**Background**

University labs and technical colleges need a small four-wheel rover chassis with sprung wheels for teaching and research in navigation. They buy through dealers, who set it up and repair it, and students then drive it into things. It is a middle-priced product: cost matters, but so do repair and accuracy. About 150 will be built a year.

**Goals**

- Carry 4 kg on a free part of the deck.
- Drive at 0.7 m/s or more, climb 15° laden, and mount a 30 mm step.
- Turn on the spot without dragging the tyres sideways across a lab floor.
- Keep all four wheels on the ground with one wheel on a 15 mm cable cover.
- Run 4 hours at 24 V and an average of 60 W.
- Let students see the running gear and the computer at work.
- Let a dealer disconnect the battery for shipping without dismantling the robot.

**Constraints**

- At most 370 mm wide and 500 mm long; 6 kg ready to run, without payload.
- At least 30 mm of ground clearance, laden.
- Laden and driving against a wall, it puts 110 N on its front; nothing may bend.
- It carries this equipment: a mini PC of 132 x 128 x 36 mm (four M3 threads, 100 x 96 mm); a 7-inch screen of 164 x 108 mm (VESA 75, M4); a small lidar (four M2.5 threads on a 48 mm circle), which must see over everything else; and two Wi-Fi antennas with SMA sockets.
- Used indoors and on dry paths.
- The maker is a small sheet-metal and machining shop. It has no press tools, and money for two moulds at most. One fitter builds each robot with hand tools.

---

**What the wheels must do**

I expect the equipped robot to come out near 7 kg, so I size it for 6.9 kg plus the 4 kg payload: 10.9 kg, or 107 N. With the PC amidships, the free deck is at the rear, about 165 mm behind the centre. On a 280 mm wheelbase that puts about 76 N on the rear axle, 38 N a wheel.

- Slope: 107 N x sin 15° = 28 N, or 0.47 N m at each 135 mm wheel.
- Step: a rear wheel lifting its 38 N over a 30 mm edge needs 38 x 0.0675 x 0.83 = 2.1 N m if nothing pushes it.
- Kerb or wall: grip limits the push to about 110 N, and one wheel may take it all.

**Turning without scrubbing**

Four fixed wheels would be simplest. To spin, they must drag sideways against about 107 N x 0.14 m = 15 N m. Over a half track of 137.5 mm that takes 27 N a wheel, or 1.8 N m, more than I want from a small motor continuously, and it marks the floor. So all four wheels steer.

The kingpins stand at x = ±100 and y = ±140 mm, 37.5 mm inboard of the tyres' middles. Each axle points at the robot's centre at atan(140/100) = 54.5°, so the lock is 55° that way and 35° the other, with pins in slots as hard stops at 56° and 38°.

Four servos would also allow crabbing, which nobody asked for. One servo a side drives the front lever by a parallel rod and the rear by a crossed one, so front and rear turn opposite ways. Equal drive thrusts then cancel at the horn. If the wheels are held while they steer, one side needs about (38 + 15) N x 37.5 mm = 2.0 N m, all of the servo's steady 2 N m. The controller therefore lets them roll. A kerb blow gives 110 x 0.0375 = 4.1 N m, and a spring-loaded horn gives way at 4 N m to save the gears. A bar over the horn turns on a pin under the deck, which keeps the rods' thrust off the servo's spline.

**Motors inside the rims**

Inboard motors need half shafts, and a single universal joint does not run well at 55°. Each wheel instead holds a flat 20 W motor with a 36:1 gearhead, giving 1.3 N m rated, 2.6 N m peak and 113 rpm, or 0.8 m/s. The turned motor can is also the axle. Two 30 x 37 x 4 mm bearings sit on it with their middles 13.8 mm apart. A 38 N side force at the ground loads each with 38 x 67.5 / 13.8 = 186 N, against 950 N static. The shaft floats in the hub cover and gives only torque.

**Springing that does not steer or tilt the wheel**

A single 33 mm arm would tilt the wheel through 41° over its stroke. Two equal arms, with upright links 53 mm between pivots, keep it upright. They hang on a C-shaped yoke that steers but does not rise, so bumps do not move the track rods.

Travel is 6 mm down and 17 mm up from unladen ride height. The 2 mm spring wire, with six working coils, gives 6.9 N/mm. The strut acts at mid-arm, so the wheel sees a quarter of that, 1.7 N/mm. The payload at the rear adds 21 N a wheel and takes 12 mm, leaving 5 mm of bump. An oil damper inside each spring has rubber rings at both ends of its stroke.

**Lining up each kingpin**

A ball bearing under the deck and a plain bush in a milled arm under the floor stand 118.5 mm apart. The kerb's 110 N at axle height puts 110 x 105 / 118.5 = 97 N on the lower one, so a hardened 6 mm pin runs there. The two bearings hang from different sheets, and folded metal alone would not align them. Frame posts therefore have spigots at both ends, in reamed holes of the arm and the deck. A 3 mm dowel clocks each arm, and a spigot centres each bearing housing.

**A body of folded sheet**

A moulded or pressed body needs tools that we cannot buy. Deck, floors, shelf and panels are 1.5 mm 5052, laser-cut, and all but the floors are folded. The deck's skirts come from its own sheet, narrow downward to clear the tyres, and are screwed to the battery bay. The payload stands 25 mm behind the rear posts: 40 N x 25 mm = 1.0 N m, about 11 MPa across the drilled deck, whose alloy yields at 160 MPa or more.

The bumper passes a wall load to the floor through its foot and to the shelf through two stays.

**Making the rest**

Yokes, arms and links are milled from 6061, and round parts are turned. Kingpins, track rods and hub covers are 7075. The two moulds go to the wheel: a glass-filled nylon rim, parted in the middle with drafted bores, and a rubber tyre. At 600 of each a year they repay their tools. The antenna braces are printed.

Bought parts include gearmotors, servos, bearings, polymer bushes, rod ends, the battery and the mounted equipment.

**Power and leads**

Fourteen 21700 cells give 25.2 V x 10 Ah = 252 Wh. The pack lies across the robot between the wheels, low down and held in foam. Its plug and 15 A fuse stand behind a rear door with three screws. Replacing the pack itself means freeing its lead from a clip under the shelf, taking out twelve outside screws and letting down the bay.

Each motor lead climbs outside the swing arms to a tie on the outer link, then makes a 140 mm loop to a clip on the shelf. Its life in bending needs a test.

**Building and mending it**

Struts are closed and leak-tested first, then built into complete corners. Floors, battery, shelf and servos come next, then the corners and rods. The deck is lowered over the kingpins and post spigots. Only then are the bay's and shelf posts' lower screws tightened, and last the horn pivots. Wheels come off with three screws, and toe is set by turning the track rods through the wheel arch.

**Against the brief**

The model that follows still lacks the rounder tyre shoulders named under size and the chocks named under slope; they, the open points below and the buyer's answer on mass hold up its release.

- Payload, 4 kg: met on the deck's strength. It stands 25 mm behind the rear axle, which uses most of the rear springs' travel.
- Speed: met, 0.8 m/s.
- Slope: met on torque, 0.47 of 1.3 N m. There is no parking brake; with power off the motors brake into a resistor, and the laden robot creeps down at an estimated 0.2 m/s. The rims have no room for brakes, so two rubber chocks must come with it, which are not in the model yet, and the handbook must say that someone stays beside it on a ramp until they are set.
- Step: 2.1 of 2.6 N m peak; grip on the edge is to be tested.
- Turning on the spot: met, 55° against 54.5°.
- Cable cover: met. Each wheel gives 15/4 = 3.8 mm; with the load at the rear, about 4.9 mm of droop remains in front and 5 mm of bump behind.
- Running time: 252/60 = 4.2 h, but about 4.0 h as charged through the blocking diodes. No reserve, and an ageing pack will fall short: diodes with a smaller drop would win back 0.2 h at most, so the pack needs cells of more capacity; to be tested.
- Visible mechanism: met, with open corners and a clear upper deck. Without boots, dust reaches the pivots; wear on dry paths is to be tested.
- Battery disconnection: met, three screws.
- Size: met with the wheels straight, 331 x 452 mm, and unladen while they steer to spin, about 369 mm across. The tyre's shoulders are drawn with a radius of 23 mm for this: 18 mm would add 5 x 0.83 = 4 mm and reach 373 mm, 3 mm too wide. Missed by about 0.6 mm while they steer laden: the arms then pass through level instead of sloping at 15° and set each wheel 33 x (1 - 0.966) = 1.1 mm further out, which adds 2 x 1.1 x 0.7 = 1.5 mm. The radius must become at least 24 mm, which takes off 0.8 mm and gives about 369.8 mm. That leaves 0.2 mm for the tyre's moulding tolerance and its bulge under load; both must be worked out, and the radius or the track set to suit, before the mould is ordered. The flat of the tread is then at most 8 mm wide, against 10 as drawn and 20 with the 18 mm radius, so its grip and wear are to be tested.
- Mass: missed, about 6.9 kg against 6 kg. The steered, sprung corners and the metal body cost it. Lighter corners would not cure it: 0.9 kg is 225 g from each, and each has only about 300 g of machined metal. Will the buyer take 6.9 kg, or which goal may give way?
- Clearance: met. Under the floor arms' screw heads it is 48 mm unladen, 36 mm at the laden rear and 31 mm on the bump stops; the motor carriers stay at 40 mm.
- Wall load, 110 N: to be tested. If one wheel takes it all, the lower pins that hold the inner links may come near their yield. Their bending must be worked out first, and if 6061 is too weak they must be made of steel.
- Equipment: all fits. The lidar's head starts 11 mm above the screen. Antennas of 189 mm would each hide about 4° of its view, so they are 110 mm long; they end 2 mm below the head, but may cost range.
- Tooling: met, two moulds. Hand-tool assembly: met only if a hand press for pins, bearings and clinch nuts is allowed, which the maker has still to say; its hours are not costed. Cost: not costed; parts and hours must be priced for 150 a year before release.

The power button cuts and brakes the drives, but it is in the bumper, in the robot's path. A latching red stop button on the clear upper deck, behind the screen, therefore does the same, and a hand reaches it from above. It ends 2 mm below the lidar's head. Its contact is in series with the power button's. Turning it out again restores the power, so the controller then keeps the drives off until they are started afresh.

design.py (build123d, millimetres) builds the pieces and their assembly, and ends with product, the parts list, where each made piece names the folder of its shop programs. Its other words: bodies: what moves as one, the first standing still; joins: how the copies of a body hold; joints: a tree, each at 0 in the pose drawn; stops: copies that meet at the end of a range; loops: pins that close a linkage; couples: gears, screws, belts and cables; rolls: how it runs on the floor; springs: their two ends; cables: drawn only; order: each copy with the way it comes from, and how far; show: about six seconds of the product at work; along: threaded on before the wire is fixed; carries: the load of its use; yearly: how many are made in a year; spec: the ratings, loads, sizes and flows of such a product; drives: what moves each axis; tools: tool points with their payload. Part 1 of 4:

FILE: design.py
"""Rover: four driven wheels on sprung parallelograms, steered by two servos. The front is -y, the robot's left +x."""

import math
from copy import deepcopy
from functools import cache
from typing import NamedTuple

from build123d import *


UP = (Align.CENTER, Align.CENTER, Align.MIN)
DOWN = (Align.CENTER, Align.CENTER, Align.MAX)
SIDES = (1, -1)
LEAD_IN = 0.3
CLEAR = {2.5: 2.9, 3: 3.4, 4: 4.5}  # clearance holes
TAP_DRILL = {3: 2.5, 4: 3.3, 10: 9}  # M10 is fine, 1 a turn
CLINCH_HOLE = {3: 4.2, 4: 5.4}


def sin(degrees):
    return math.sin(math.radians(degrees))


def cos(degrees):
    return math.cos(math.radians(degrees))


def tan(degrees):
    return math.tan(math.radians(degrees))


def both(*points):
    """The points and their mirror images in x."""
    return [(side * x, y) for x, y in points for side in SIDES]


def four(x, y):
    return both((x, -y), (x, y))


def circle(diameter, count, start=0):
    return [(diameter / 2 * cos(start + 360 * k / count), diameter / 2 * sin(start + 360 * k / count)) for k in range(count)]


def symmetric(*half):
    """A whole outline from its +x half, given anticlockwise."""
    return [*half, *((-x, y) for x, y in reversed(half))]


# ---- Main sizes
WHEELBASE, TRACK, WHEEL_D, TYRE_W = 280, 275, 135, 56
AXLE_Z, AXLE_Y = WHEEL_D / 2, WHEELBASE / 2
KINGPIN_X = 100
WHEEL_U = TRACK / 2 - KINGPIN_X  # u runs outboard from a kingpin, v along the robot
SPIN_LOCK, CURVE_LOCK = 55, 35  # at atan(140 / 100) every axle points at the robot's centre
SPIN_STOP, CURVE_STOP = 56, 38  # the yokes' hard stops, just beyond what the servos reach

# ---- Body
PLATE_T = PANEL_T = 1.5  # deck and screen stand; floors, shelf and panels
DECK_Z, DECK_X, DECK_FRONT, DECK_REAR, DECK_CLIP = 178, 144, -200, 220, 20
DECK_UNDER = DECK_Z - PLATE_T
SKIRT_X, SKIRT_TOP_X, SKIRT_KNEE_Z, SKIRT_WAIST_Z, SKIRT_FOOT_Z = 158, 148, 135, 119, 72
SKIRT_TOP_Y, SKIRT_KNEE_Y, SKIRT_FOOT_Y = 128, 81, 44
SKIRT_SCREW_Y, SKIRT_SCREW_Z = 20, 84
KINGPIN_WINDOW = 13.5  # H7, reamed in one jig with the holes for the frame posts
SPARE_D, SPARE_HOLES = 3, both((95, -167), (124, -147), (134, 9), (134, -12), (134, -37), (81, 113), (95, 187))
GROMMETS = both((30, -62))
DECK_VENT = (130, 122, 22)  # under the PC: width, length, and the corners that its screws need
CONVERTER_VENT = (20, 32)  # under each converter
DATA_SOCKET, PAYLOAD_Y = (-80, 62), 165  # a load stands on the free deck behind the PC
STOP_AT, STOP_HOLE, STOP_DEPTH, STOP_TRAVEL = (-70, -50), 16.2, 28, 3  # the stop button, on the clear deck near a post, and lower than the lidar's head
FLOOR_UNDER, FLOOR_X, FLOOR_Y = 58, 57, 168
FLOOR_TAIL = [(FLOOR_X, 163), (22, 163), (22, 120)]  # the rear end is forked, and lies flat on the broad arms
FLOOR_Z = FLOOR_UNDER + PANEL_T
BAY_Y, BAY_WALL_Z, BAY_WALL_X, BAY_TAB_Y, BAY_TAB_Z = 48, (100, 70), (61, 149), 30, 94  # the walls fall away beyond the pack
BAY_UNDER, BAY_LAP, BAY_SCREWS, FLOOR_NOTCH = FLOOR_UNDER - PANEL_T, (46, 61), four(44, 53.5), 32  # the bay laps under both floors
BAY_WINDOW = (46, 62, 111)  # length, width, x: beyond the pack, and closed by its cradles
FRAME_POSTS, FRAME_POST_D, FRAME_POST_L = four(51, AXLE_Y), 7, DECK_UNDER - FLOOR_Z
POST_SPIGOTS, FRAME_POST_TAPPED = (3.5, 1.2), 12  # through the floor into the broad arm, and into the deck: they line up each kingpin's bearings
SHELF_Z, SHELF_X, SHELF_Y, SHELF_WING_X, SHELF_WING_Y, SHELF_GUSSET, SHELF_LIP = 140, 57, 126, 149, 30, 32, 17
SHELF_WINDOW = (82, 56, 83)  # width, length, y; the driver for the front stays' screws passes through the front one
SHELF_POSTS, SHELF_POST_L = four(48, 108), SHELF_Z - PANEL_T - FLOOR_Z
BAY_POSTS, BAY_POST_L = four(141, 22), SHELF_Z - PANEL_T - FLOOR_UNDER  # they also stop the battery's cradles
SHELF_GROMMETS, CLIP_SCREWS = both((66, 18)), four(KINGPIN_X, 18)  # the motor leads' clips are far from the corners, to give them long loops
POST_THREAD, POST_TAPPED, TUBE_BORE = 4, 10, {4: 3, 3: 2}  # posts and stays are drawn tube
PANEL_FOOT_X, PANEL_KNEE_Y, PANEL_FOOT_Y = 42, 169, 148  # the bumper's foot
BUMPER_X, BUMPER_Y, BUMPER_Z, BUMPER_TOP, BUMPER_LEAN = 44, -215, 82, 140, 10  # y and z of its lower edge
BUMPER_FACET, BUMPER_FACET_W, BUMPER_SIDE, BUMPER_SIDE_W = 54, (16, 29), 40, 25  # angle; width below and above: narrow below, to clear the tyres at full lock and bump
BUMPER_LID = [(61, 25), (62.5, 51), (42, 51), (27, 27)]  # half of the top face: x, and back from the front edge
BUTTON_AT, BUTTON_HOLE, CHARGE_AT, CHARGE_HOLE = (20, 32), 19.2, (-20, 32), 12.2  # on the bumper's face, seen from inside
STAYS, STAY_D, STAY_THREAD, STUD_L = both((36.5, 33)), 5, 3, 8  # from flush studs in that face to the shelf's lip
REAR_Y, REAR_Z, REAR_TOP_X, REAR_FOOT_X = DECK_REAR - PANEL_T, 104, 87, 66
REAR_RETURN, REAR_RETURN_FOOT = 22, 11  # the returns narrow to clear the tyres at full lock and bump
REAR_DECK_SCREWS = [(x, 205) for x in (22, 0, -22)]
REAR_HEM, REAR_HEM_END, REAR_HEM_BEND = 32, 70, 60  # the flange under its lower edge
REAR_STAYS = both((44, SHELF_Z + 9))  # x and z: over the shelf, where a driver reaches their screws
REAR_WINDOW = (14, 38, 58, 143)  # width, height, x and z: one on each side, behind the door
DOOR_INSET, DOOR_SCREWS, HATCH_X, HATCH_TOP = 4, [*both((39, 164)), (0, 111)], 38, 158  # x and z; the opening behind the door
SILL_Z, SILL_X, SILL_L, SILL_UNITS = 120, HATCH_X - 2, 33, both((18, 191))  # folded in from that opening, it carries the battery's socket and the main fuse
SILL_FLANGE, SILL_BODY, SILL_SCREWS = (34, 16, 2), (17, 9.6), both((12.5, 0))  # both have the XT60 panel pattern
SILL_TAGS, FUSE_SEAT = both((3.6, 0)), 8
XT60, MINI_FUSE, FUSE_BLADE = (15.6, 8.2, 16), (10.9, 3.6, 8.8), (2.8, 0.8, 7.5)  # plug; blade fuse to ISO 8820-3, and each of its blades
LEAD_CLIP_D, LEAD_CLIP_SCREW = 7, (49, 81)  # under the shelf, for the leads to and from the sill
DOOR_T, DOOR_Z, DOOR_PIN_HOLE, DOOR_PIN_HOLES = 1, (113, DECK_UNDER - 2), 2, both((74, 169), (58, 118))
DOOR_TAB, DOOR_TONGUE = (8, 1.5), (7, 5.5)  # width and height: two tabs reach up to the deck, and a tongue lies under the lower screw
REFLECTORS, REFLECTOR_W, REFLECTOR_T = both((54, 148)), 14, 4
BATTERY = (172, 76, 42)  # at its largest: fourteen 21700 cells in two layers, and their protection board
PAD_L, PAD_T, PAD_SQUEEZE, CRADLE_T, CRADLE_X = 120, 4, 1.3, 12, 63  # the pack touches only foam
BATTERY_Z = FLOOR_UNDER + PAD_T - PAD_SQUEEZE
BATTERY_TOP = BATTERY_Z + BATTERY[2]
STRAP_X, STRAP_W, STRAP_Y, STRAP_FOOT, STRAP_SCREW_Y = 22, 10, 40.5, 17, 51.5

# ---- Suspension corner
LINK_L, LINK_W, LINK_T, LINK_V = 53, 8, 9, 16  # between pivots; across; thick; its inner face
LINK_HOLE, LINK_OPEN, LINK_BOLTED, LINK_SINK = 6, (10, 43), (19, 34), 5.5  # holes, up from the lower pivot
DOWEL_D, DOWEL_TIGHT, DOWEL_PLAY, LINK_RECESS = 5.5, 0.02, 0.03, 1.5  # each link sits on two hollow dowels, round its screws
DOWEL_L, DOWEL_SUNK, DOWEL_SEAT_L, SPACER_COLLAR, SPACER_TAPPED = 3.6, 2.3, 3, 7, (8, 10)
ARM_L, ARM_H, ARM_SLOPE, ARM_GAP, ARM_BRIDGE, ARM_FILLET, ARM_TAPPED = 33, 8, 15, 18.4, 3.5, 3.5, (8.5, 11)
BUSH_D, BUSH_L, BUSH_FLANGE, BUSH_T, PIVOT_D, PIVOT_L = 5.5, 6, 9.5, 0.75, 4, 10
ARM_PLAY, BUSH_OVER = 0.1, 0.04  # a side, at the bushes' flanges; their oversize as sold
ARM_W = 2 * (LINK_V - BUSH_T - ARM_PLAY)
DROOP, BUMP = 11, 30  # degrees of the arms: 6 and 17 at the wheel
INNER_U, INNER_Z = -29, 84  # the lower pivots
OUTER_U, OUTER_Z = INNER_U + ARM_L * cos(ARM_SLOPE), INNER_Z - ARM_L * sin(ARM_SLOPE)
STRUT_U, STRUT_LOW_Z, STRUT_TOP_Z, STRUT_PIN = (INNER_U + OUTER_U) / 2, (INNER_Z + OUTER_Z) / 2, 126, 3
YOKE_T, YOKE_NOSE, YOKE_FOOT, YOKE_HEAD, YOKE_FILLET = 12, 5, (58.6, 64.6), (122, 130), 3.5
NECK_HOLE, CROSS_PIN, STRUT_PIN_SEAT = 8, 2.5, STRUT_PIN - DOWEL_TIGHT
FOOT_PIN, SLEEVE_BUSH = (6, 14), (6.06, 7)  # diameter, length; bore as fitted, outside
STOP_PIN, STOP_R, STOP_SLOT = (4, 12), 9.5, 4.5  # it hangs from the yoke's foot into a slot of the broad arm
BROAD_Z, BROAD_T, BROAD_NOSE = FLOOR_UNDER - 8, 8, 5  # the motor carrier passes the nose by 1 at full droop
BROAD_HALF = [(-78, 23), (-56, 23), (-44, 16), (-19, 16), (-15, 12.5)]  # u, v
BROAD_CHEEKS = (-4, -10)  # u at which the nose begins: further back on the side of the spin lock
BROAD_SCREWS, BROAD_POST = [(-68, 15), (-68, -15)], (FRAME_POSTS[0][0] - KINGPIN_X, 0)
ARM_SCREWS = [p for u, v in BROAD_SCREWS for p in four(KINGPIN_X + u, AXLE_Y + v)]
FOOT_SCREWS = ARM_SCREWS[:2]  # the foremost also hold the bumper
BROAD_DOWEL, ARM_DOWEL = (-73, -19), (3, 8)  # with the post's spigot it clocks the arm on the floor; diameter, length
FLOOR_DOWELS, FLOOR_DOWEL_HOLE = both((KINGPIN_X + BROAD_DOWEL[0], AXLE_Y - BROAD_DOWEL[1])), ARM_DOWEL[0] + DOWEL_TIGHT
BROAD_WINDOWS = [(-30, 27, 23), (-65, 20, 19)]  # u, length, width
TOP_BEARING, WHEEL_BEARING = (6, 8.9, 15, 5), (30, 32.4, 37, 4)  # 696, 6706: bore, inner ring, outside, width
PRESS, SLIDE = 0.01, 0.01  # outer rings are pressed in N7, inner rings slide on g6
TOP_SEAT, WHEEL_SEAT = (bearing[2] - PRESS for bearing in (TOP_BEARING, WHEEL_BEARING))
HOUSING_D, HOUSING_H, HOUSING_PCD, HOUSING_SPIGOT = 29, 6.5, 23, (KINGPIN_WINDOW - 0.05, PLATE_T - 0.4)  # the spigot centres it in the deck
HOUSING_BOSS = (19, 2)  # diameter, and how far it hangs under the flange
HOUSING_Z, HOUSING_SCREWS = DECK_UNDER - HOUSING_H, circle(HOUSING_PCD, 4, 45)
LEVER_R, LEVER_TILT, LEVER_Z, LEVER_T, LEVER_HUB, LEVER_TIP = 20, 13, 152, 6, 14, 8  # the tilt evens out the crossed rod
KINGPIN_D, KINGPIN_SPIGOT, KINGPIN_TAPPED, SLIP = 8, FOOT_PIN[0] - DOWEL_TIGHT, (7, 9), 0.02  # the seats of spigot and foot pin are reamed in one pass
KINGPIN_WASHER = (3.2, 9, 1)  # thick, since it spans the bearing's bore
BALL_Z = LEVER_Z + LEVER_T + 3 + 3  # a spacer and half a ball
ROD_D, ROD_L, ROD_THREAD, ROD_END_L, TOMMY_D, TOMMY_AT = 5, 112, 12, 21, 1.5, 34  # a turnbuckle, turned through the wheel arch by a pin in its hole
BAR_Z, BAR_T, BAR_W, BAR_HUB = BALL_Z + 3 + KINGPIN_WASHER[2], 3, 9, 12  # the bar over a horn's two balls, on a washer each
PIVOT_T, PIVOT_HUB, PIVOT_LEG, HORN_PIN = 4.5, 11, 8, (FOOT_PIN[0], 10)  # its pin hangs from the deck and takes the rods' thrust off the servo
PIVOT_SCREWS, PIVOT_FLOAT = [(-14, -14), (-14, 14)], 5  # between PC and converter, in holes so wide that the pin finds the servo's axis
SPRING_D, SPRING_WIRE, SPRING_COILS, SPRING_FREE, SPRING_Z = 17, 2, 6, 35, (86.5, 118)  # 6.9 N/mm, which is 1.7 at the wheel: as drawn it carries the unladen robot
SPRING_PILOT = SPRING_D - 2 * SPRING_WIRE - 0.2
DAMPER_D, DAMPER_BORE, DAMPER_Z, BORE_TOP, DAMPER_TOP, DAMPER_FLATS = 12.4, 9, 99.5, 120, YOKE_HEAD[0] - 0.7, 15
NECK_D, NECK_TOP, CAP_THREAD, STUB_TOP = 7.5, STRUT_TOP_Z + 2.8, 4, 133  # the strut's upper eye, and the stub for its cap
CAP_D, CAP_Z, CAP_H, CAP_SOCKET = 15, YOKE_HEAD[1] + 0.5, 6.5, (4, 2.5)  # socket: across flats, deep
GLAND_THREAD, GLAND_L, GLAND_FLANGE, GLAND_FLATS, GLAND_TAPPED = 10, 5, 1.7, 11, 6.5  # M10 x 1
GLAND_GROOVE, GLAND_MOUTH = (8.5, 1.4), (10.1, 1.6)  # diameter, length: between them its O-ring is squeezed 20%
PISTON_ROD_D, PISTON_T, EYE_D, EYE_FOOT, RUN = 4, 2, ARM_GAP - 0.4, 3.5, 0.04
ORIFICE_D, ORIFICES, ROD_SOCKET, SOCKET_PILOT = 1, both((3.2, 0)), (1.5, 2), (0.05, 0.5)  # a socket's pilot hole is so much smaller and deeper
SEAL_CORD, SEAL_GROOVE, SEAL_Z = 1, (5.6, 1.3), DAMPER_Z + 2.5  # diameter, width: the O-ring is squeezed 18%
BUFFER, BUFFER_SQUEEZE = (3.5, 1.5), 0.25  # bore, cord: one such ring on the rod ends the bump, and one the droop
PISTON_Z = DAMPER_Z + GLAND_L + BUFFER[1] - BUFFER_SQUEEZE + ARM_L / 2 * (sin(ARM_SLOPE + DROOP) - sin(ARM_SLOPE))
SEAT_TOP, SEAT_TAPPED, EYE_HOLE = SPRING_Z[0] + 1.5, 6.3, STRUT_PIN + 0.05
ROD_TIP, ROD_CONE = SEAT_TOP - 5.5, 30  # the cone leads the rod into its seal, and then beds in the spring seat

# ---- Wheel drive: z of these pieces is u
MOTOR_D, MOTOR_U, GEAR_D, GEAR_FACE, GEAR_RATIO = 43, (13, 29), 28, 56, 36  # a flat motor 16 long and a two-stage gearhead 27 long
SHAFT_D, SHAFT_FLATS, SHAFT_END, MOTOR_SCREWS, MOTOR_SINK, MOTOR_TAPPED = 8, 6, 65, circle(21, 4, 45), 6.8, 6
CARRIER_D, CARRIER_U, CARRIER_PILOT, CARRIER_POCKET, CARRIER_FLOOR = 55, (8.3, 11.3), 12.5, 28, 9.5
PRONG_V, PRONG_Y, PRONG_U = 7.5, (15.5, OUTER_Z - AXLE_Z + LINK_BOLTED[1] + LINK_W / 2), OUTER_U - LINK_W / 2
CAN_SCREWS, RIM_SCREWS = [circle(49, 8)[k] for k in (2, 5, 7)], circle(47, 3, 90)
CAN_BORE, CAN_D, CAN_FLANGE, CAN_STEP, CAN_FACE, NOSE_BORE = MOTOR_D + 0.1, 45.5, 15.5, 30.7, GEAR_FACE + 1.2, SHAFT_D + 0.5
SLEEVE_D, SLEEVE_U, PLUG_L, CABLE_DIP = 6, (6.5, 12.5), 4, 6  # the lead's rubber sleeve lies in a notch, so far below level, and the can's bore closes on it
CABLE_EXITS = both(((CAN_BORE - SLEEVE_D) / 2 * cos(CABLE_DIP), (SLEEVE_D - CAN_BORE) / 2 * sin(CABLE_DIP)))
BEARING_U, END_FLOAT, RING_SHOULDER = (31.2, 45), 0.1, 32.2  # the bearings stand on both sides of the tyre's middle
BEARINGS_END = BEARING_U[1] + WHEEL_BEARING[3]
RETAINER_END = CAN_FACE + 2.2
HUB_D, HUB_FLANGE_D, HUB_FLANGE, HUB_SHOULDER = 39.5, 53, (46, 50), 35.4
COVER_D, COVER_BORE, COVER_FLOOR, COVER_BOSS, SHAFT_PLAY = 35.6, 33.2, RETAINER_END + 0.4, 15, 0.06  # a side: the shaft floats in the cover and takes only torque
HUB_SEAT = HUB_FLANGE[1] + 1.2

# ---- Wheel: z of these pieces is measured from the tyre's middle
RIM_BORE, RIM_D, RIM_W, RIM_DISC, RIM_DRAFT, SPOKES, SPOKE_W = 63.6, 67, 53, 3, 0.5, 6, 9
RIM_DISC_Z = HUB_SEAT - WHEEL_U
RING_D, RING_T, RING_SLEEVE, BEAD_D, BEAD_W, GLUE = 80, 1.2, 4, 69.2, 4, 0.05
RIM_WAIST = RIM_D / 2 + (RIM_W / 2 - RING_SLEEVE) * tan(RIM_DRAFT)
TYRE_WALL, BEAD_TAPER, TREAD_DEPTH, SIDE_DEPTH, TREAD_PITCHES = 1.5, 8, 2.5, 1.2, 24
SHOULDER_R, SHOULDER_GROOVES = 23, (54, 60)  # over the lugs; radii of the grooves across them

# ---- Equipment on the deck
CLEAR_Z, CLEAR_T, CLEAR_X, CLEAR_Y, CLEAR_CLIP = 283, 4, 132, (-86, 126), 10
TALL_POSTS, TALL_POST_D, TALL_POST_L = both((103, -75), (103, 106)), 8, CLEAR_Z - CLEAR_T - DECK_Z
CLEAR_HOLES, CLEAR_HOLE_D = both((120, -60), (120, -40), (120, 55), (120, 100), (45, 92), (15, 115)), 7
LIDAR_AT, LIDAR_W, LIDAR_BASE, LIDAR_HEAD, LIDAR_H, LIDAR_LUGS = (11, 26), 40, 25, 37, 42, circle(48, 4)
LIDAR_BOOT = (6, 28, -8, 14)  # round each lead: diameter, and x, y and z of its end
LIDAR_LEAD_HOLES = [(LIDAR_AT[0] + x, y) for x, y in both((50, -22))]
STAND_X, STAND_Z, SPACER_L = 15, DECK_Z + 10, 10  # like the lidar, screen and antennas stand left of the centre line
STAND_HALF, STAND_Y, STAND_SCREWS = 106, (-128, -84), both((90, -120), (74, -92))
STAND_BACK, STAND_BACK_L, STAND_CHEEK, STAND_WAIST = 55, 93, 22, (44, -97)  # x and y of the plate's waist, which lets a driver reach the screen's lower screws
SCREEN, SCREEN_LEAN, SCREEN_FOOT = (164, 108, 12), 20, (-122, 191)  # y and z of its lower back edge
SCREEN_GLASS, VESA, VESA_UP = (152, 90, 58), 75, 14  # width, height, middle above the foot; VESA 75
ANTENNAS, ANTENNA_D, ANTENNA_Z, SMA_HOLE = both((96, -95)), 13, (196, 306), 6.5  # they end below the lidar's head
ANTENNA_SEAMS = (8, 22, 37)  # above its foot
BRACE_D, BRACE_Z, BRACE_BITE, BRACE_FLOOR, BRACE_SEAM = 12, 232, 3, 4, 24
PC, PC_Y, PC_FOOT, PC_SCREWS = (132, 128, 33), 54, 3, four(50, 48)
CONVERTER, CONVERTERS, CONVERTER_SCREWS = (30, 60, 24), both((109, 3)), [(0, -22), (0, 22)]

# ---- Servos and boards
SERVO_CASE, SERVO_AXIS, SERVO_EARS, SERVO_HOLES = (40.4, 20), 10.1, 54.5, (49.5, 10)
SERVO_MID, SERVO_EAR_T, SERVO_TOP, SPLINE_TOP = SERVO_CASE[0] / 2 - SERVO_AXIS, 2.5, 11.6, 15.4
SERVO_Z, SAVER_D = SHELF_Z - PANEL_T - SERVO_EAR_T, 26  # it hangs under the shelf, which leaves room for its saver
SERVO_SCREWS = [(SERVO_MID + x, y) for x, y in four(SERVO_HOLES[0] / 2, SERVO_HOLES[1] / 2)]
BOARD_T, STANDOFF_L, BOARD_HOLE, WIRE_HOLE = 1.6, 8, 3.2, 2.15
CONTROL_BOARD, CONTROL_SCREWS, CONTROL_Z = (112, 92), four(52, 42), SHELF_Z + STANDOFF_L
POWER_BOARD, POWER_SCREWS, POWER_Y, POWER_Z = (84, 54), four(38, 23), -88, FLOOR_Z + STANDOFF_L
MOTOR_PLUGS, SERVO_PLUGS, FEED_PLUG, USB_PLUG = four(34, 40), both((50, 0)), (0, -33), (0, 40)  # on the controller
BATTERY_PLUG, RELAY_WIRES, DRIVE_PLUG, CONVERTER_PLUGS = (0, 14), both((24, -15)), (22, 14), both((34, 2))  # on the power board
COIL_PLUG, BUTTON_PLUG, CHARGE_PLUG, STOP_PLUG = (-12, -20), (-3, -20), (10, -20), (3.5, -8)
RELAY, RELAY_AT = (44, 26, 24), (0, -10)  # its screw in the shelf's lip, from the middle of the top edge

# ---- Catalogue units
HEXAGON_STANDOFF_M = 3  # thread, major diameter
HEXAGON_STANDOFF_L = 8  # length
HEXAGON_STANDOFF_AF = 5.5  # width across flats
HEXAGON_STANDOFF_DEPTH = 4.0  # thread depth from each end; half of L where it runs right through
PANEL_PUSH_BUTTON_BARREL = 19  # barrel thread, major diameter
PANEL_PUSH_BUTTON_HEAD = 22  # head diameter
PANEL_PUSH_BUTTON_HEAD_H = 2  # head height
PANEL_PUSH_BUTTON_BUTTON = 14.5  # button diameter
PANEL_PUSH_BUTTON_RAISE = 0.3  # how far the button stands above the head
PANEL_PUSH_BUTTON_TRAVEL = 2.5  # button travel
PANEL_PUSH_BUTTON_THREAD_L = 16  # threaded length behind the panel's front
PANEL_PUSH_BUTTON_DEPTH = 30  # depth behind the panel's front, without the tabs
PANEL_PUSH_BUTTON_TABS = [[-4.75, 0], [0, 0], [4.75, 0]]  # tabs' places, x and y
PANEL_PUSH_BUTTON_TAB_L = 7  # tab length
PANEL_PUSH_BUTTON_NUT = 22  # nut across flats
PANEL_PUSH_BUTTON_PANEL = 2  # panel thickness for which the nut is drawn
PANEL_PUSH_BUTTON_RING = []  # diameter of the light ring, on lit sizes
GROMMET_HOLE = 20  # hole in the panel
GROMMET_T = 1.5  # panel thickness
GROMMET_BORE = 15  # bore, which passes a servo's or a converter's plug
GROMMET_OD = 25  # flange diameter
GROMMET_F = 2  # flange thickness, each side
GROMMET_H = 5.5  # height over all
GROMMET_SKIN = 0  # skin that closes the bore at the outer face, 0 if open
CABLE_D = 4  # diameter of the cable or bundle that it holds
CABLE_W = 10  # width of the band
CABLE_T = 1.2  # thickness of the band
CABLE_BEND = 1  # inner radius of the upper leg's bend
CABLE_HOLE = 4.4  # screw hole
CABLE_REACH = 8  # from the cable's side to the screw
CABLE_TAIL = 5  # from the screw to the legs' end
CLIP_GRIP = 2 * CABLE_T + 0.2  # both legs
TIE_W, TIE_T = 2.5, 1  # width and thickness of the strap
TIE_SLEEVE = (8, 6)  # diameter, length: under the tie it holds a motor's lead off the link
TIE_LEAD = (LINK_W + TIE_SLEEVE[0]) / 2 - 0.1  # from the link's middle to the lead's
CROSS_D = CROSS_PIN  # nominal diameter: that of the drilled hole
CROSS_L = YOKE_T  # length
CROSS_WALL = 0.5  # wall thickness
CROSS_CHAMFER = 0.5  # length of the tapered ends
CROSS_SLOT = 0.3  # slot width, fitted


# ---- Features
class Face2D(NamedTuple):
    """One flat face of a folded sheet: where it lies in the piece, and in the blank."""
    place: Location
    flat: Location


class Sheet:
    """Folded sheet: a base face and flanges, bent with an inside radius of one thickness."""
    K = 0.38

    def __init__(self, thickness, plane):
        self.t, self.base = thickness, Face2D(Location(plane), Location())
        self.faces, self.bends = [], []

    def setback(self, angle):
        """From the sharp outer corner to where the bend begins."""
        return 2 * self.t * tan(abs(angle) / 2)

    def allowance(self, angle):
        return math.radians(abs(angle)) * (1 + self.K) * self.t

    def flange(self, parent, a, b, angle):
        """Bends the edge a-b, which has the parent on its right. The new face's origin is the middle of the bend's end, and its y points away."""
        edge = Location(((a[0] + b[0]) / 2, (a[1] + b[1]) / 2, 0), (0, 0, math.degrees(math.atan2(b[1] - a[1], b[0] - a[0]))))
        start, axis_z = Face2D(parent.place * edge, parent.flat * edge), 2 * self.t if angle > 0 else -self.t
        self.bends.append((start, math.dist(a, b), angle, axis_z))
        return Face2D(start.place * Pos(Z=axis_z) * Rot(X=angle) * Pos(Z=-axis_z), start.flat * Pos(Y=self.allowance(angle)))

    def face(self, where, outline, holes=(), windows=(), opening=None):
        """holes: (diameter, places); windows: (width, height, places); opening: the outline of a window that a tab is folded from."""
        with BuildSketch() as sketch:
            Polygon(*outline, align=None)
            if opening:
                Polygon(*opening, align=None, mode=Mode.SUBTRACT)
            for diameter, places in holes:
                with Locations(*places):
                    Circle(diameter / 2, mode=Mode.SUBTRACT)
            for width, height, places in windows:
                with Locations(*places):
                    RectangleRounded(width, height, 5 if min(width, height) > 25 else 1, mode=Mode.SUBTRACT)
        self.faces.append((where, sketch.sketch))

    def folded(self):
        with BuildPart() as part:
            for where, sketch in self.faces:
                extrude(where.place * sketch, self.t, dir=Plane(where.place).z_dir)
            for start, length, angle, axis_z in self.bends:
                with BuildSketch(Plane(start.place * Pos(Z=self.t / 2) * Rot(X=90))):
                    Rectangle(length, self.t)
                revolve(axis=Axis((0, 0, axis_z), (math.copysign(1, angle), 0, 0)).located(start.place), revolution_arc=abs(angle))
        return part.part


def on_face(where, *points):
    """Points of the piece, seen square on one face of a sheet."""
    return [tuple(Plane(where.place).to_local_coords(Vector(p)))[:2] for p in points]


def tab(width, length, end=None):
    """The outline of a flange, which may taper to its end."""
    return symmetric((width / 2, 0), ((end or width) / 2, length))


def turned(*profile):
    """A body of revolution about z, from its section as (radius, z)."""
    with BuildPart() as part:
        with BuildSketch(Plane.XZ):
            Polygon(*profile, align=None)
        revolve(axis=Axis.Z)
    return part.part


def solid_of(outside):
    return turned((0, outside[0][1]), *outside, (0, outside[-1][1]))


def plain(diameter, z0, z1, edge=LEAD_IN):
    """The side of a cylinder with chamfered ends; a negative edge gives a bore's."""
    r = diameter / 2
    return [(r - edge, z0), (r, z0 + abs(edge)), (r, z1 - abs(edge)), (r - edge, z1)]


def tapped(size, depth, drilled):
    """A blind tapped hole, down from z = 0."""
    core = TAP_DRILL[size] / 2
    return turned((0, 0), (0, -drilled - core * tan(31)), (core, -drilled), (core, -depth), (size / 2, -depth), (size / 2, 0))


def blind(diameter, depth):
    """A drilled hole with its point, down from z = 0."""
    return turned((0, 0), (0, -depth - diameter / 2 * tan(31)), (diameter / 2, -depth), (diameter / 2, 0))


# ---- Sheet metal
DECK_FITS = [(KINGPIN_WINDOW, four(KINGPIN_X, AXLE_Y)), (DOWEL_D, FRAME_POSTS)]  # these holes are reamed
FLOOR_FITS = [(DOWEL_D, FRAME_POSTS[2:]), (FLOOR_DOWEL_HOLE, FLOOR_DOWELS)]


def deck_sheet():
    sheet = Sheet(PLATE_T, Plane.XY.offset(DECK_UNDER))
    slope = math.degrees(math.atan2(DECK_Z - SKIRT_KNEE_Z, SKIRT_X - SKIRT_TOP_X))
    bend_x, back = SKIRT_TOP_X - sheet.setback(slope), sheet.setback(90 - slope)
    outline = symmetric((DECK_X - DECK_CLIP, DECK_FRONT), (DECK_X, DECK_FRONT + DECK_CLIP), (DECK_X, -SKIRT_TOP_Y - 2), (DECK_X - 2, -SKIRT_TOP_Y - 2), (DECK_X - 2, -SKIRT_TOP_Y),
                        (bend_x, -SKIRT_TOP_Y), (bend_x, SKIRT_TOP_Y), (DECK_X - 2, SKIRT_TOP_Y), (DECK_X - 2, SKIRT_TOP_Y + 2), (DECK_X, SKIRT_TOP_Y + 2),
                        (DECK_X, DECK_REAR - DECK_CLIP), (DECK_X - DECK_CLIP, DECK_REAR))
    kingpins, (width, length, corner) = four(KINGPIN_X, AXLE_Y), DECK_VENT
    sheet.face(sheet.base, outline, [
        *DECK_FITS, (CLEAR[3], spread(kingpins, HOUSING_SCREWS) + spread(CONVERTERS, CONVERTER_SCREWS) + spread([(0, PC_Y)], PC_SCREWS)),
        (CLEAR[4], TALL_POSTS + REAR_DECK_SCREWS + spread([(STAND_X, 0)], STAND_SCREWS)), (PIVOT_FLOAT, both(*spread([(KINGPIN_X, 0)], PIVOT_SCREWS))),
        (SPARE_D, SPARE_HOLES), (GROMMET_HOLE, GROMMETS), (CHARGE_HOLE, [DATA_SOCKET])],
        [(width, length - 2 * corner, [(0, PC_Y)]), (width - 2 * corner, length, [(0, PC_Y)]), (*CONVERTER_VENT, CONVERTERS)])
    slant = (DECK_Z - SKIRT_KNEE_Z) / sin(slope) - sheet.setback(slope) - back
    for side in SIDES:
        shoulder = sheet.flange(sheet.base, (side * bend_x, side * SKIRT_TOP_Y), (side * bend_x, -side * SKIRT_TOP_Y), -slope)
        sheet.face(shoulder, symmetric((SKIRT_TOP_Y, 0), (SKIRT_TOP_Y, 3), (SKIRT_KNEE_Y, slant - 3), (SKIRT_KNEE_Y, slant)))
        skirt = sheet.flange(shoulder, (-SKIRT_KNEE_Y, slant), (SKIRT_KNEE_Y, slant), slope - 90)
        top = SKIRT_KNEE_Z - back
        sheet.face(skirt, symmetric((SKIRT_KNEE_Y, 0), (SKIRT_KNEE_Y, top - SKIRT_WAIST_Z), (SKIRT_FOOT_Y, top - SKIRT_FOOT_Z)),
                   [(CLEAR[4], both((SKIRT_SCREW_Y, top - SKIRT_SCREW_Z)))])
    return sheet


def spread(centres, pattern):
    return [(cx + x, cy + y) for cx, cy in centres for x, y in pattern]


def make_main_deck():
    return deck_sheet().folded()


def floor_sheet(end, windows, holes=()):
    """One end of the floor, drawn as the rear one."""
    sheet, (ear, notch) = Sheet(PANEL_T, Plane.XY.offset(FLOOR_UNDER)), BAY_LAP
    sheet.face(sheet.base, symmetric((FLOOR_NOTCH, notch), (FLOOR_NOTCH, ear), (FLOOR_X, ear), *end),
               [(CLEAR[4], [p for p in SHELF_POSTS + ARM_SCREWS if p[1] > 0]), (CLINCH_HOLE[4], BAY_SCREWS[2:]), *FLOOR_FITS, *holes], windows)
    return sheet


def front_floor_sheet():
    """Closed under the power board."""
    return floor_sheet([(FLOOR_X, FLOOR_Y)], [(48, 22, [(0, 132)])], [(CLEAR[3], spread([(0, -POWER_Y)], POWER_SCREWS))])


def rear_floor_sheet():
    return floor_sheet(FLOOR_TAIL, [(78, 46, [(0, 90)])])


def make_front_floor():
    return front_floor_sheet().folded()


def make_rear_floor():
    return rear_floor_sheet().folded()


def bay_sheet():
    """The battery's closed tray. It lies across the robot, and its end tabs take the skirts. Twelve outside screws let it down when the pack, unplugged at the rear door, is worn out."""
    sheet = Sheet(PANEL_T, Plane.XY.offset(BAY_UNDER))
    back = sheet.setback(90)
    wall_y, tab_x, (x0, x1) = BAY_Y - back, SKIRT_X - PLATE_T - back, BAY_WALL_X
    wing = [(FLOOR_X, BAY_LAP[1]), (FLOOR_X, wall_y - 2), (x0, wall_y - 2), (x0, wall_y), (x1, wall_y), (x1, BAY_TAB_Y), (tab_x, BAY_TAB_Y)]
    sheet.face(sheet.base, symmetric(*((x, -y) for x, y in wing), *reversed(wing)),
               [(CLEAR[4], BAY_SCREWS + BAY_POSTS), (CLINCH_HOLE[3], four(STRAP_X, STRAP_SCREW_Y))], [(*BAY_WINDOW[:2], both((BAY_WINDOW[2], 0)))])
    half, (high, low) = (x1 - x0) / 2, (z - BAY_UNDER - back for z in BAY_WALL_Z)
    wall = [(-half, 0), (half, 0), (half, low), (BATTERY[0] / 2 - x0 - half, high), (-half, high)]
    for side in SIDES:
        for end in SIDES:
            a, b = sorted((side * x0, side * x1))[::end]
            sheet.face(sheet.flange(sheet.base, (a, end * wall_y), (b, end * wall_y), 90), [(side * end * x, y) for x, y in wall][::side * end])
    for side in SIDES:
        end_tab = sheet.flange(sheet.base, (side * tab_x, side * BAY_TAB_Y), (side * tab_x, -side * BAY_TAB_Y), 90)
        sheet.face(end_tab, tab(2 * BAY_TAB_Y, BAY_TAB_Z - BAY_UNDER - back), [(CLINCH_HOLE[4], both((SKIRT_SCREW_Y, SKIRT_SCREW_Z - BAY_UNDER - back)))],
                   [(24, 20, [(0, 19)])])
    return sheet


def make_battery_bay():
    return bay_sheet().folded()


BUMPER_FACE = Plane((0, BUMPER_Y, BUMPER_Z), x_dir=(-1, 0, 0), z_dir=(0, cos(BUMPER_LEAN), sin(BUMPER_LEAN)))
LIP_FACE = Plane((0, -SHELF_Y, SHELF_Z), x_dir=(1, 0, 0), z_dir=-BUMPER_FACE.z_dir)
STAY_L = BUMPER_FACE.to_local_coords(LIP_FACE.origin).Z - PANEL_T
REAR_LIP_Y = REAR_Y - PANEL_T - STAY_L


def shelf_sheet():
    """Its front lip leans as the bumper does, so that the stays stand square on both."""
    sheet = Sheet(PANEL_T, Plane.XY.offset(SHELF_Z - PANEL_T))
    front_y, rear_y, (width, length, window_y) = sheet.setback(90 + BUMPER_LEAN) - SHELF_Y, REAR_LIP_Y - sheet.setback(90), SHELF_WINDOW
    wing = [(SHELF_X, SHELF_WING_Y + SHELF_GUSSET), (SHELF_X + SHELF_GUSSET, SHELF_WING_Y), (SHELF_WING_X, SHELF_WING_Y)]
    sheet.face(sheet.base, symmetric((SHELF_X, front_y), *((x, -y) for x, y in wing), *reversed(wing), (SHELF_X, rear_y)),
               [(CLEAR[4], SHELF_POSTS + BAY_POSTS + CLIP_SCREWS + [LEAD_CLIP_SCREW] + both(*spread([(KINGPIN_X, 0)], SERVO_SCREWS))), (CLEAR[3], CONTROL_SCREWS), (GROMMET_HOLE, four(*SHELF_GROMMETS[0]))],
               [(SERVO_CASE[0] + 0.6, SERVO_CASE[1] + 0.6, both((KINGPIN_X + SERVO_MID, 0))), (width, length, [(0, -window_y), (0, window_y)]), (92, 80, [(0, 0)])])
    front = sheet.flange(sheet.base, (SHELF_X, front_y), (-SHELF_X, front_y), -90 - BUMPER_LEAN)
    sheet.face(front, tab(2 * SHELF_X, SHELF_LIP - sheet.setback(90 + BUMPER_LEAN)),
               [(CLEAR[4], on_face(front, LIP_FACE.from_local_coords(RELAY_AT))), (CLEAR[STAY_THREAD], on_face(front, *map(BUMPER_FACE.from_local_coords, STAYS)))])
    rear = sheet.flange(sheet.base, (-SHELF_X, rear_y), (SHELF_X, rear_y), 90)
    sheet.face(rear, tab(2 * SHELF_X, SHELF_LIP - sheet.setback(90), 2 * REAR_STAYS[0][0] + 10), [(CLEAR[STAY_THREAD], on_face(rear, *((x, 0, z) for x, z in REAR_STAYS)))])
    return sheet


def make_shelf():
    return shelf_sheet().folded()


def bumper_foot(sheet, half_width):
    """The bumper's sloping underside, and the foot that lies on the floor."""
    slope = math.degrees(math.atan2(BUMPER_Z - FLOOR_Z, -BUMPER_Y - PANEL_KNEE_Y))
    angle = 90 - BUMPER_LEAN - slope
    length = (BUMPER_Z - FLOOR_Z) / sin(slope) - sheet.setback(angle) - sheet.setback(slope)
    under = sheet.flange(sheet.base, (half_width, sheet.setback(angle)), (-half_width, sheet.setback(angle)), angle)
    sheet.face(under, tab(2 * half_width, length, 2 * PANEL_FOOT_X))
    foot = sheet.flange(under, (-PANEL_FOOT_X, length), (PANEL_FOOT_X, length), slope)
    sheet.face(foot, tab(2 * PANEL_FOOT_X, PANEL_KNEE_Y - sheet.setback(slope) - PANEL_FOOT_Y), [(CLEAR[4], on_face(foot, *FOOT_SCREWS))])
    return sheet.setback(angle)


def bumper_sheet():
    sheet = Sheet(PANEL_T, BUMPER_FACE)
    lid_back = sheet.setback(90 + BUMPER_LEAN)
    edge, top = BUMPER_X - sheet.setback(BUMPER_FACET), (BUMPER_TOP - BUMPER_Z) / cos(BUMPER_LEAN) - lid_back
    low, high, inner = 3, top - 1, edge - 1.5  # the facets' bends, between corner reliefs

    def level(where, y, z):
        """The x at which the line y of a face reaches the height z."""
        plane = Plane(where.place)
        return (z - plane.origin.Z - y * plane.y_dir.Z) / plane.x_dir.Z

    seam = BUMPER_TOP - PANEL_T - 0.5  # open seams and corner reliefs
    for side in SIDES:
        ends = [(side * edge, high), (side * edge, low)][::side]
        facet = sheet.flange(sheet.base, *ends, BUMPER_FACET)
        half, (w0, w1) = side * (high - low) / 2, BUMPER_FACET_W
        lower, upper = (level(facet, w0, BUMPER_Z + 2), w0), (level(facet, w1, seam - 0.4), w1)
        sheet.face(facet, [(-half, 0), (half, 0), lower, upper, (level(facet, 1.5, seam), 1.5)][::side])
        cheek = sheet.flange(facet, *[upper, lower][::side], BUMPER_SIDE)
        half = side * math.dist(lower, upper) / 2
        sheet.face(cheek, [(-half, 0), (half, 0), (level(cheek, BUMPER_SIDE_W - 6, BUMPER_Z + 8), BUMPER_SIDE_W - 6), (level(cheek, BUMPER_SIDE_W, seam), BUMPER_SIDE_W)][::side])
    lid = sheet.flange(sheet.base, (-inner, top), (inner, top), 90 + BUMPER_LEAN)
    sheet.face(lid, symmetric((inner, 0), (BUMPER_X + 2, 0.5), *((x, y - lid_back) for x, y in BUMPER_LID)))
    foot = bumper_foot(sheet, inner)
    sheet.face(sheet.base, symmetric((inner, foot), (inner, low), (edge, low), (edge, high), (inner, high), (inner, top)),
               [(BUTTON_HOLE, [BUTTON_AT]), (CHARGE_HOLE, [CHARGE_AT]), (STAY_THREAD, STAYS)])
    return sheet


def make_bumper():
    return bumper_sheet().folded()


def rear_edge(z):
    """Half the rear panel's width at the height z."""
    return REAR_FOOT_X + (REAR_TOP_X - REAR_FOOT_X) * (z - REAR_Z) / (DECK_UNDER - REAR_Z)


def rear_sheet():
    sheet = Sheet(PANEL_T, Plane.XZ.offset(-REAR_Y).shift_origin((0, REAR_Y, REAR_Z)))
    back = sheet.setback(90)
    top = DECK_UNDER - REAR_Z - back
    lower, upper = [(rear_edge(REAR_Z + y) - back, y) for y in (4, top - 2)]
    for side in SIDES:
        ends = [(side * x, y) for x, y in (upper, lower)][::side]
        half = side * math.dist(lower, upper) / 2
        sheet.face(sheet.flange(sheet.base, *ends, 90), [(-half, 0), (half, 0), (half, REAR_RETURN_FOOT - back), (-half, REAR_RETURN - back)][::side])
    lid_x, foot_x = upper[0] - 3, lower[0] - 2
    lid = sheet.flange(sheet.base, (-lid_x, top), (lid_x, top), 90)
    sheet.face(lid, tab(2 * lid_x, REAR_RETURN - back), [(CLINCH_HOLE[4], on_face(lid, *REAR_DECK_SCREWS))])
    foot = sheet.setback(REAR_HEM_BEND)
    sheet.face(sheet.flange(sheet.base, (foot_x, foot), (-foot_x, foot), REAR_HEM_BEND), tab(2 * foot_x, REAR_HEM, REAR_HEM_END))
    low, high = SILL_Z - back - REAR_Z, HATCH_TOP - REAR_Z
    sill = sheet.flange(sheet.base, (-SILL_X, low), (SILL_X, low), 90)
    units = on_face(sill, *SILL_UNITS)
    sheet.face(sill, symmetric((SILL_X, 0), (SILL_X, SILL_L - 2), (SILL_X - 2, SILL_L)), [(CLEAR[3], spread(units, SILL_SCREWS))], [(SILL_BODY[0] + 0.6, SILL_BODY[1] + 0.6, units)])
    sheet.face(sheet.base, symmetric((foot_x, foot), (foot_x, lower[1]), lower, upper, (lid_x, upper[1]), (lid_x, top)),
               [(CLINCH_HOLE[3], [(x, z - REAR_Z) for x, z in DOOR_SCREWS]), (STAY_THREAD, [(x, z - REAR_Z) for x, z in REAR_STAYS]), (HATCH_X - SILL_X, both(((HATCH_X + SILL_X) / 2, low)))],
               [(*REAR_WINDOW[:2], both((REAR_WINDOW[2], REAR_WINDOW[3] - REAR_Z)))], opening=symmetric((HATCH_X, low), (HATCH_X, high - 4), (HATCH_X - 4, high)))
    return sheet


def make_rear_panel():
    return rear_sheet().folded()


def door_sheet():
    sheet = Sheet(DOOR_T, Plane.XY)
    (low, high), (tongue, drop), (width, rise), x = DOOR_Z, DOOR_TONGUE, DOOR_TAB, DOOR_SCREWS[0][0]
    outline = symmetric((tongue / 2, low - drop), (tongue / 2, low), *((rear_edge(z) - DOOR_INSET, z) for z in DOOR_Z),
                        (x + width / 2, high), (x + width / 2, high + rise), (x - width / 2, high + rise), (x - width / 2, high))
    sheet.face(sheet.base, outline, [(CLEAR[3], DOOR_SCREWS), (DOOR_PIN_HOLE, DOOR_PIN_HOLES)])
    return sheet


def make_rear_door():
    return door_sheet().folded()

def strap_sheet():
    height = BATTERY_TOP + PAD_T - PAD_SQUEEZE - FLOOR_UNDER
    sheet = Sheet(PANEL_T, Plane.XY.offset(height))
    back, half = sheet.setback(90), STRAP_W / 2
    edge, leg = STRAP_Y + PANEL_T - back, height + PANEL_T - 2 * back
    sheet.face(sheet.base, symmetric((half, -edge), (half, edge)))
    for end in SIDES:
        side = sheet.flange(sheet.base, (-end * half, end * edge), (end * half, end * edge), -90)
        sheet.face(side, tab(STRAP_W, leg))
        foot = sheet.flange(side, (-half, leg), (half, leg), 90)
        sheet.face(foot, tab(STRAP_W, STRAP_FOOT - back), [(CLEAR[3], on_face(foot, (0, end * STRAP_SCREW_Y)))])
    return sheet


def make_battery_strap():
    return strap_sheet().folded()


def pad_sheet():
    sheet = Sheet(PAD_T, Plane.XY)
    sheet.face(sheet.base, symmetric((PAD_L / 2, -BATTERY[1] / 2), (PAD_L / 2, BATTERY[1] / 2)))
    return sheet


def make_battery_pad():
    return pad_sheet().folded()


def cradle_sheet():
    """Takes one end of the pack, and fills the bay from wall to wall and out to its posts."""
    sheet, wall, end, side, posts = Sheet(CRADLE_T, Plane.XY), BAY_Y - PANEL_T, BATTERY[0] / 2, BATTERY[1] / 2, BAY_POSTS[0][0] - FRAME_POST_D / 2
    half = [(end, side), (CRADLE_X, side), (CRADLE_X, wall), (end + 14, wall), (posts, BAY_TAB_Y)]
    sheet.face(sheet.base, [*((x, -y) for x, y in half), *reversed(half)])
    return sheet


def make_battery_cradle():
    return cradle_sheet().folded()


SCREEN_BACK = Plane((0, *SCREEN_FOOT), x_dir=(1, 0, 0), z_dir=(0, -cos(SCREEN_LEAN), sin(SCREEN_LEAN)))
VESA_HOLES = spread([(0, VESA_UP + VESA / 2)], four(VESA / 2, VESA / 2))


def stand_sheet():
    """The screen's base plate. Its back is folded up and over from the front edge, so the plate runs on unbroken behind it; a cheek stands on each side of the back."""
    sheet = Sheet(PLATE_T, Plane.XY.offset(STAND_Z))
    angle, back, (y0, y1), (waist_x, waist_y) = 90 + SCREEN_LEAN, sheet.setback(90), STAND_Y, STAND_WAIST
    bend_y = SCREEN_FOOT[0] - (SCREEN_FOOT[1] - STAND_Z) * tan(SCREEN_LEAN) + sheet.setback(angle)
    half, relief = STAND_BACK - back, 3
    outline = symmetric((half + relief, bend_y), (half + relief, y0 + 2), (half + relief + 2, y0), (STAND_HALF - 6, y0), (STAND_HALF, y0 + 6), (STAND_HALF, y1 - 4), (STAND_HALF - 4, y1),
                        (waist_x + y1 - waist_y, y1), (waist_x, waist_y))
    sheet.face(sheet.base, outline, [(CLEAR[4], STAND_SCREWS), (SMA_HOLE, ANTENNAS), (relief, both((half + relief / 2, bend_y)))])
    upright = sheet.flange(sheet.base, (half, bend_y), (-half, bend_y), angle)
    sheet.face(upright, tab(2 * half, STAND_BACK_L), [(CLEAR[4], on_face(upright, *(SCREEN_BACK.from_local_coords(p) for p in VESA_HOLES)))], [(62, 64, [(0, STAND_BACK_L / 2 + 3)])])
    for side in SIDES:
        cheek = sheet.flange(upright, *[(side * half, 66), (side * half, 36)][::side], 90)
        sheet.face(cheek, tab(30, STAND_CHEEK - back), [(CLINCH_HOLE[3], on_face(cheek, (0, ANTENNAS[0][1], BRACE_Z)))])
    return sheet


def make_screen_stand():
    return stand_sheet().folded()


def clear_sheet():
    sheet, (y0, y1) = Sheet(CLEAR_T, Plane.XY), CLEAR_Y
    sheet.face(sheet.base, symmetric((CLEAR_X - CLEAR_CLIP, y0), (CLEAR_X, y0 + CLEAR_CLIP), (CLEAR_X, y1 - CLEAR_CLIP), (CLEAR_X - CLEAR_CLIP, y1)),
               [(5, TALL_POSTS), (CLEAR_HOLE_D, CLEAR_HOLES), (10, LIDAR_LEAD_HOLES), (3.6, spread([LIDAR_AT], LIDAR_LUGS)), (STOP_HOLE, [STOP_AT])])
    return sheet


def make_clear_deck():
    return clear_sheet().folded()


# ---- Milled pieces
def mouths(builder, diameter):
    """The round edges of that diameter."""
    return builder.edges().filter_by(GeomType.CIRCLE).filter_by(lambda e: abs(e.radius - diameter / 2) < 0.005)


def make_upright_link():
    with BuildPart() as link:
        with BuildSketch():
            with Locations((0, LINK_L / 2)):
                SlotCenterToCenter(LINK_L, LINK_W, rotation=90)
        extrude(amount=LINK_T)
        with Locations((0, 0, LINK_T), (0, LINK_L, LINK_T)):
            Hole(BUSH_D / 2)  # H7 for the bushes
        with Locations(*((0, y, LINK_T) for y in LINK_OPEN)):
            Hole(LINK_HOLE / 2)
        with Locations(*((0, y, LINK_T) for y in LINK_BOLTED)):
            CounterBoreHole(CLEAR[3] / 2, LINK_HOLE / 2, LINK_SINK)
        with Locations(*((0, y) for y in LINK_BOLTED)):
            Cylinder(DOWEL_D / 2, LINK_RECESS, align=UP, mode=Mode.SUBTRACT)
        chamfer(link.edges().group_by(Axis.Z)[0].filter_by(GeomType.CIRCLE).filter_by(lambda e: abs(e.radius - BUSH_D / 2) < 0.01), LEAD_IN)
    return link.part


def arm_outline():
    with BuildSketch() as outline:
        with Locations((ARM_L / 2, 0)):
            Rectangle(ARM_L + ARM_H, ARM_W)
        with Locations((ARM_BRIDGE + ARM_L, 0)):
            RectangleRounded(2 * ARM_L, ARM_GAP, ARM_FILLET, mode=Mode.SUBTRACT)
    return outline.sketch


def make_swing_arm():
    """A fork, bridged at x = 0: inboard on the upper arm, outboard on the lower."""
    with BuildPart() as arm:
        with BuildSketch(Plane.XZ):
            with Locations((ARM_L / 2, 0)):
                SlotCenterToCenter(ARM_L, ARM_H)
        extrude(amount=ARM_W / 2, both=True)
        extrude(arm_outline(), ARM_H, both=True, mode=Mode.INTERSECT)
        for x, diameter in ((ARM_L / 2, STRUT_PIN_SEAT), (ARM_L, 3)):  # reamed; M3
            with Locations((x, 0, 0)):
                Cylinder(diameter / 2, ARM_W, rotation=(90, 0, 0), mode=Mode.SUBTRACT)
        with Locations(*(Location((0, side * ARM_W / 2, 0), (-side * 90, 0, 0)) for side in SIDES)):
            add(tapped(3, *ARM_TAPPED), mode=Mode.SUBTRACT)
    return arm.part


def yoke_outline():
    u0, u1 = INNER_U - LINK_W / 2, INNER_U + LINK_W / 2
    with BuildSketch() as outline:
        Polygon((u0, YOKE_FOOT[0]), (YOKE_NOSE, YOKE_FOOT[0]), (YOKE_NOSE, YOKE_FOOT[1]), (u1, YOKE_FOOT[1]), (u1, YOKE_HEAD[0]),
                (YOKE_NOSE, YOKE_HEAD[0]), (YOKE_NOSE, YOKE_HEAD[1]), (u0, YOKE_HEAD[1]), align=None)
        fillet([v for v in outline.vertices() if v.X < 0], YOKE_FILLET)
    return outline.sketch


def make_steering_yoke():
    """A C that turns between the deck and the broad arm; x is u and y the height."""
    with BuildPart() as yoke:
        extrude(yoke_outline(), YOKE_T / 2, both=True)
        with Locations(*((INNER_U, INNER_Z + y) for y in LINK_BOLTED)):
            Hole(DOWEL_D / 2)  # H7
        with Locations((STRUT_U, STRUT_TOP_Z)):
            Hole(STRUT_PIN_SEAT / 2)
        with Locations((0, STRUT_TOP_Z)):
            Hole(CROSS_PIN / 2)
        for u, diameter, (z0, z1) in ((0, KINGPIN_SPIGOT, YOKE_HEAD), (STRUT_U, NECK_HOLE, YOKE_HEAD),
                                      (0, KINGPIN_SPIGOT, YOKE_FOOT), (-STOP_R, STOP_PIN[0] - DOWEL_TIGHT, YOKE_FOOT)):
            with Locations((u, (z0 + z1) / 2)):
                Cylinder(diameter / 2, z1 - z0, rotation=(90, 0, 0), mode=Mode.SUBTRACT)
    return yoke.part


def broad_outline():
    """The nose is narrow enough for the motor carrier to swing round it from lock to lock."""
    v = BROAD_HALF[-1][1]
    slants = [math.degrees(math.atan2(v, u) - math.acos(BROAD_NOSE / math.hypot(u, v))) for u in BROAD_CHEEKS]
    tips = [(BROAD_NOSE * cos(slant), side * BROAD_NOSE * sin(slant)) for slant, side in zip(slants, SIDES)]
    with BuildSketch() as outline:
        with BuildLine():
            Polyline(tips[0], (BROAD_CHEEKS[0], v), *reversed(BROAD_HALF), *((a, -b) for a, b in BROAD_HALF), (BROAD_CHEEKS[1], -v), tips[1])
            ThreePointArc(tips[1], (BROAD_NOSE, 0), tips[0])
        make_face()
        fillet([corner for corner in outline.vertices() if corner.X < 0], 6)
    return outline.sketch


def stop_slot():
    """The stop pin meets its ends. Turned over, the arm serves the other hand."""
    slack = math.degrees((STOP_SLOT - STOP_PIN[0]) / 2 / STOP_R)
    start, sweep = 180 - SPIN_STOP + slack, SPIN_STOP + CURVE_STOP - 2 * slack
    with BuildSketch() as slot:
        SlotArc(CenterArc((0, 0), STOP_R, start, sweep, mode=Mode.PRIVATE), STOP_SLOT)
    return slot.sketch


def broad_windows():
    return [(Pos(u, 0) * RectangleRounded(length, width, 5, mode=Mode.PRIVATE)).wire() for u, length, width in BROAD_WINDOWS]


def make_broad_arm():
    with BuildPart() as arm:
        extrude(broad_outline(), BROAD_T)
        with BuildSketch():
            add([Face(window) for window in broad_windows()])
            add(stop_slot())
        extrude(amount=BROAD_T, mode=Mode.SUBTRACT)
        with Locations(*BROAD_SCREWS):
            Hole(4 / 2)  # M4
        with Locations(BROAD_POST):
            Hole(DOWEL_D / 2)  # H7 for the post's spigot
        with Locations(BROAD_DOWEL):
            Hole((ARM_DOWEL[0] - DOWEL_TIGHT) / 2)
        Hole(SLEEVE_BUSH[1] / 2)  # H7 for the bush
        chamfer(mouths(arm, SLEEVE_BUSH[1]) + mouths(arm, DOWEL_D), LEAD_IN)
    return arm.part


LEVER_END = (-LEVER_R * cos(LEVER_TILT), -LEVER_R * sin(LEVER_TILT))


def lever_outline():
    with BuildSketch() as outline:
        Circle(LEVER_HUB / 2)
        SlotCenterPoint((LEVER_END[0] / 2, LEVER_END[1] / 2), LEVER_END, LEVER_TIP)
        fillet([v for v in outline.vertices() if v.X < 0 and abs(Vector(v).length - LEVER_HUB / 2) < 0.01], 6)
    return outline.sketch


def make_steering_lever():
    with BuildPart() as lever:
        extrude(lever_outline(), LEVER_T / 2, both=True)
        Hole(KINGPIN_D / 2)
        with Locations(LEVER_END):
            Hole(3 / 2)  # M3
        Cylinder(CROSS_PIN / 2, 2 * LEVER_HUB, rotation=(90, 0, 0), mode=Mode.SUBTRACT)
    return lever.part


def bar_outline():
    with BuildSketch() as outline:
        SlotCenterToCenter(2 * LEVER_R, BAR_W)
        Circle(BAR_HUB / 2)
        fillet([v for v in outline.vertices() if abs(Vector(v).length - BAR_HUB / 2) < 0.01], 6)
    return outline.sketch


def make_horn_bar():
    """Joins the tops of a horn's two ball screws, and turns on the pin over the servo."""
    with BuildPart() as bar:
        extrude(bar_outline(), BAR_T)
        with Locations(*((x, y, BAR_T) for x, y in both((LEVER_R, 0)))):
            CounterSinkHole(CLEAR[3] / 2, MOTOR_SINK / 2, BAR_T, 90)
        Hole(SLEEVE_BUSH[1] / 2)  # H7 for the bush
        chamfer(mouths(bar, SLEEVE_BUSH[1]).group_by(Axis.Z)[-1], LEAD_IN)
    return bar.part


def pivot_outline():
    with BuildSketch() as outline:
        Circle(PIVOT_HUB / 2)
        for x, y in PIVOT_SCREWS:
            SlotCenterPoint((x / 2, y / 2), (x, y), PIVOT_LEG)
        fillet([v for v in outline.vertices() if Vector(v).length < PIVOT_HUB and v.X < PIVOT_HUB / 4], 3.5)
    return outline.sketch


def make_horn_pivot():
    with BuildPart() as pivot:
        extrude(pivot_outline(), PIVOT_T)
        with Locations(*PIVOT_SCREWS):
            Hole(3 / 2)  # M3
        Hole(KINGPIN_SPIGOT / 2)  # reamed for the pin
        chamfer(mouths(pivot, KINGPIN_SPIGOT).group_by(Axis.Z)[-1], LEAD_IN)
    return pivot.part


def carrier_prongs():
    with BuildSketch() as prongs:
        with Locations(*both(((PRONG_V + LINK_V) / 2, sum(PRONG_Y) / 2))):
            Rectangle(LINK_V - PRONG_V, PRONG_Y[1] - PRONG_Y[0])
    return prongs.sketch


def cable_notches():
    """Open to the rim, so that a lead is laid in with its plug on. Each corner uses the one toward the robot's middle."""
    return [SlotCenterPoint((1.5 * x, 1.5 * y), (x, y), SLEEVE_D, mode=Mode.PRIVATE) for x, y in CABLE_EXITS]


def make_motor_carrier():
    """A disc that closes the motor can, with two prongs for the outer links."""
    u0, u1 = CARRIER_U
    with BuildPart() as carrier:
        add(solid_of([(CARRIER_D / 2, u0), (CARRIER_D / 2, u1), (CAN_BORE / 2 - SLIP, u1), (CAN_BORE / 2 - SLIP, CARRIER_PILOT)]))
        with BuildSketch(Plane.XY.offset(u0)):
            add(carrier_prongs())
        extrude(amount=PRONG_U - u0)
        with Locations((0, 0, CARRIER_PILOT)):
            Hole(CARRIER_POCKET / 2, CARRIER_PILOT - CARRIER_FLOOR)
        with Locations(*CAN_SCREWS):
            Hole(CLEAR[3] / 2)
        with BuildSketch(Plane.XY.offset(u0)):
            add(cable_notches())
        extrude(amount=CARRIER_PILOT - u0, mode=Mode.SUBTRACT)
        with Locations(*((0, OUTER_Z - AXLE_Z + y, OUTER_U) for y in LINK_BOLTED)):
            Cylinder(3 / 2, 2 * LINK_V, rotation=(0, 90, 0), mode=Mode.SUBTRACT)  # M3
            with Locations(*(Location((side * LINK_V, 0, 0), (0, side * 90, 0)) for side in SIDES)):
                add(blind(DOWEL_D, DOWEL_SEAT_L), mode=Mode.SUBTRACT)
    return carrier.part
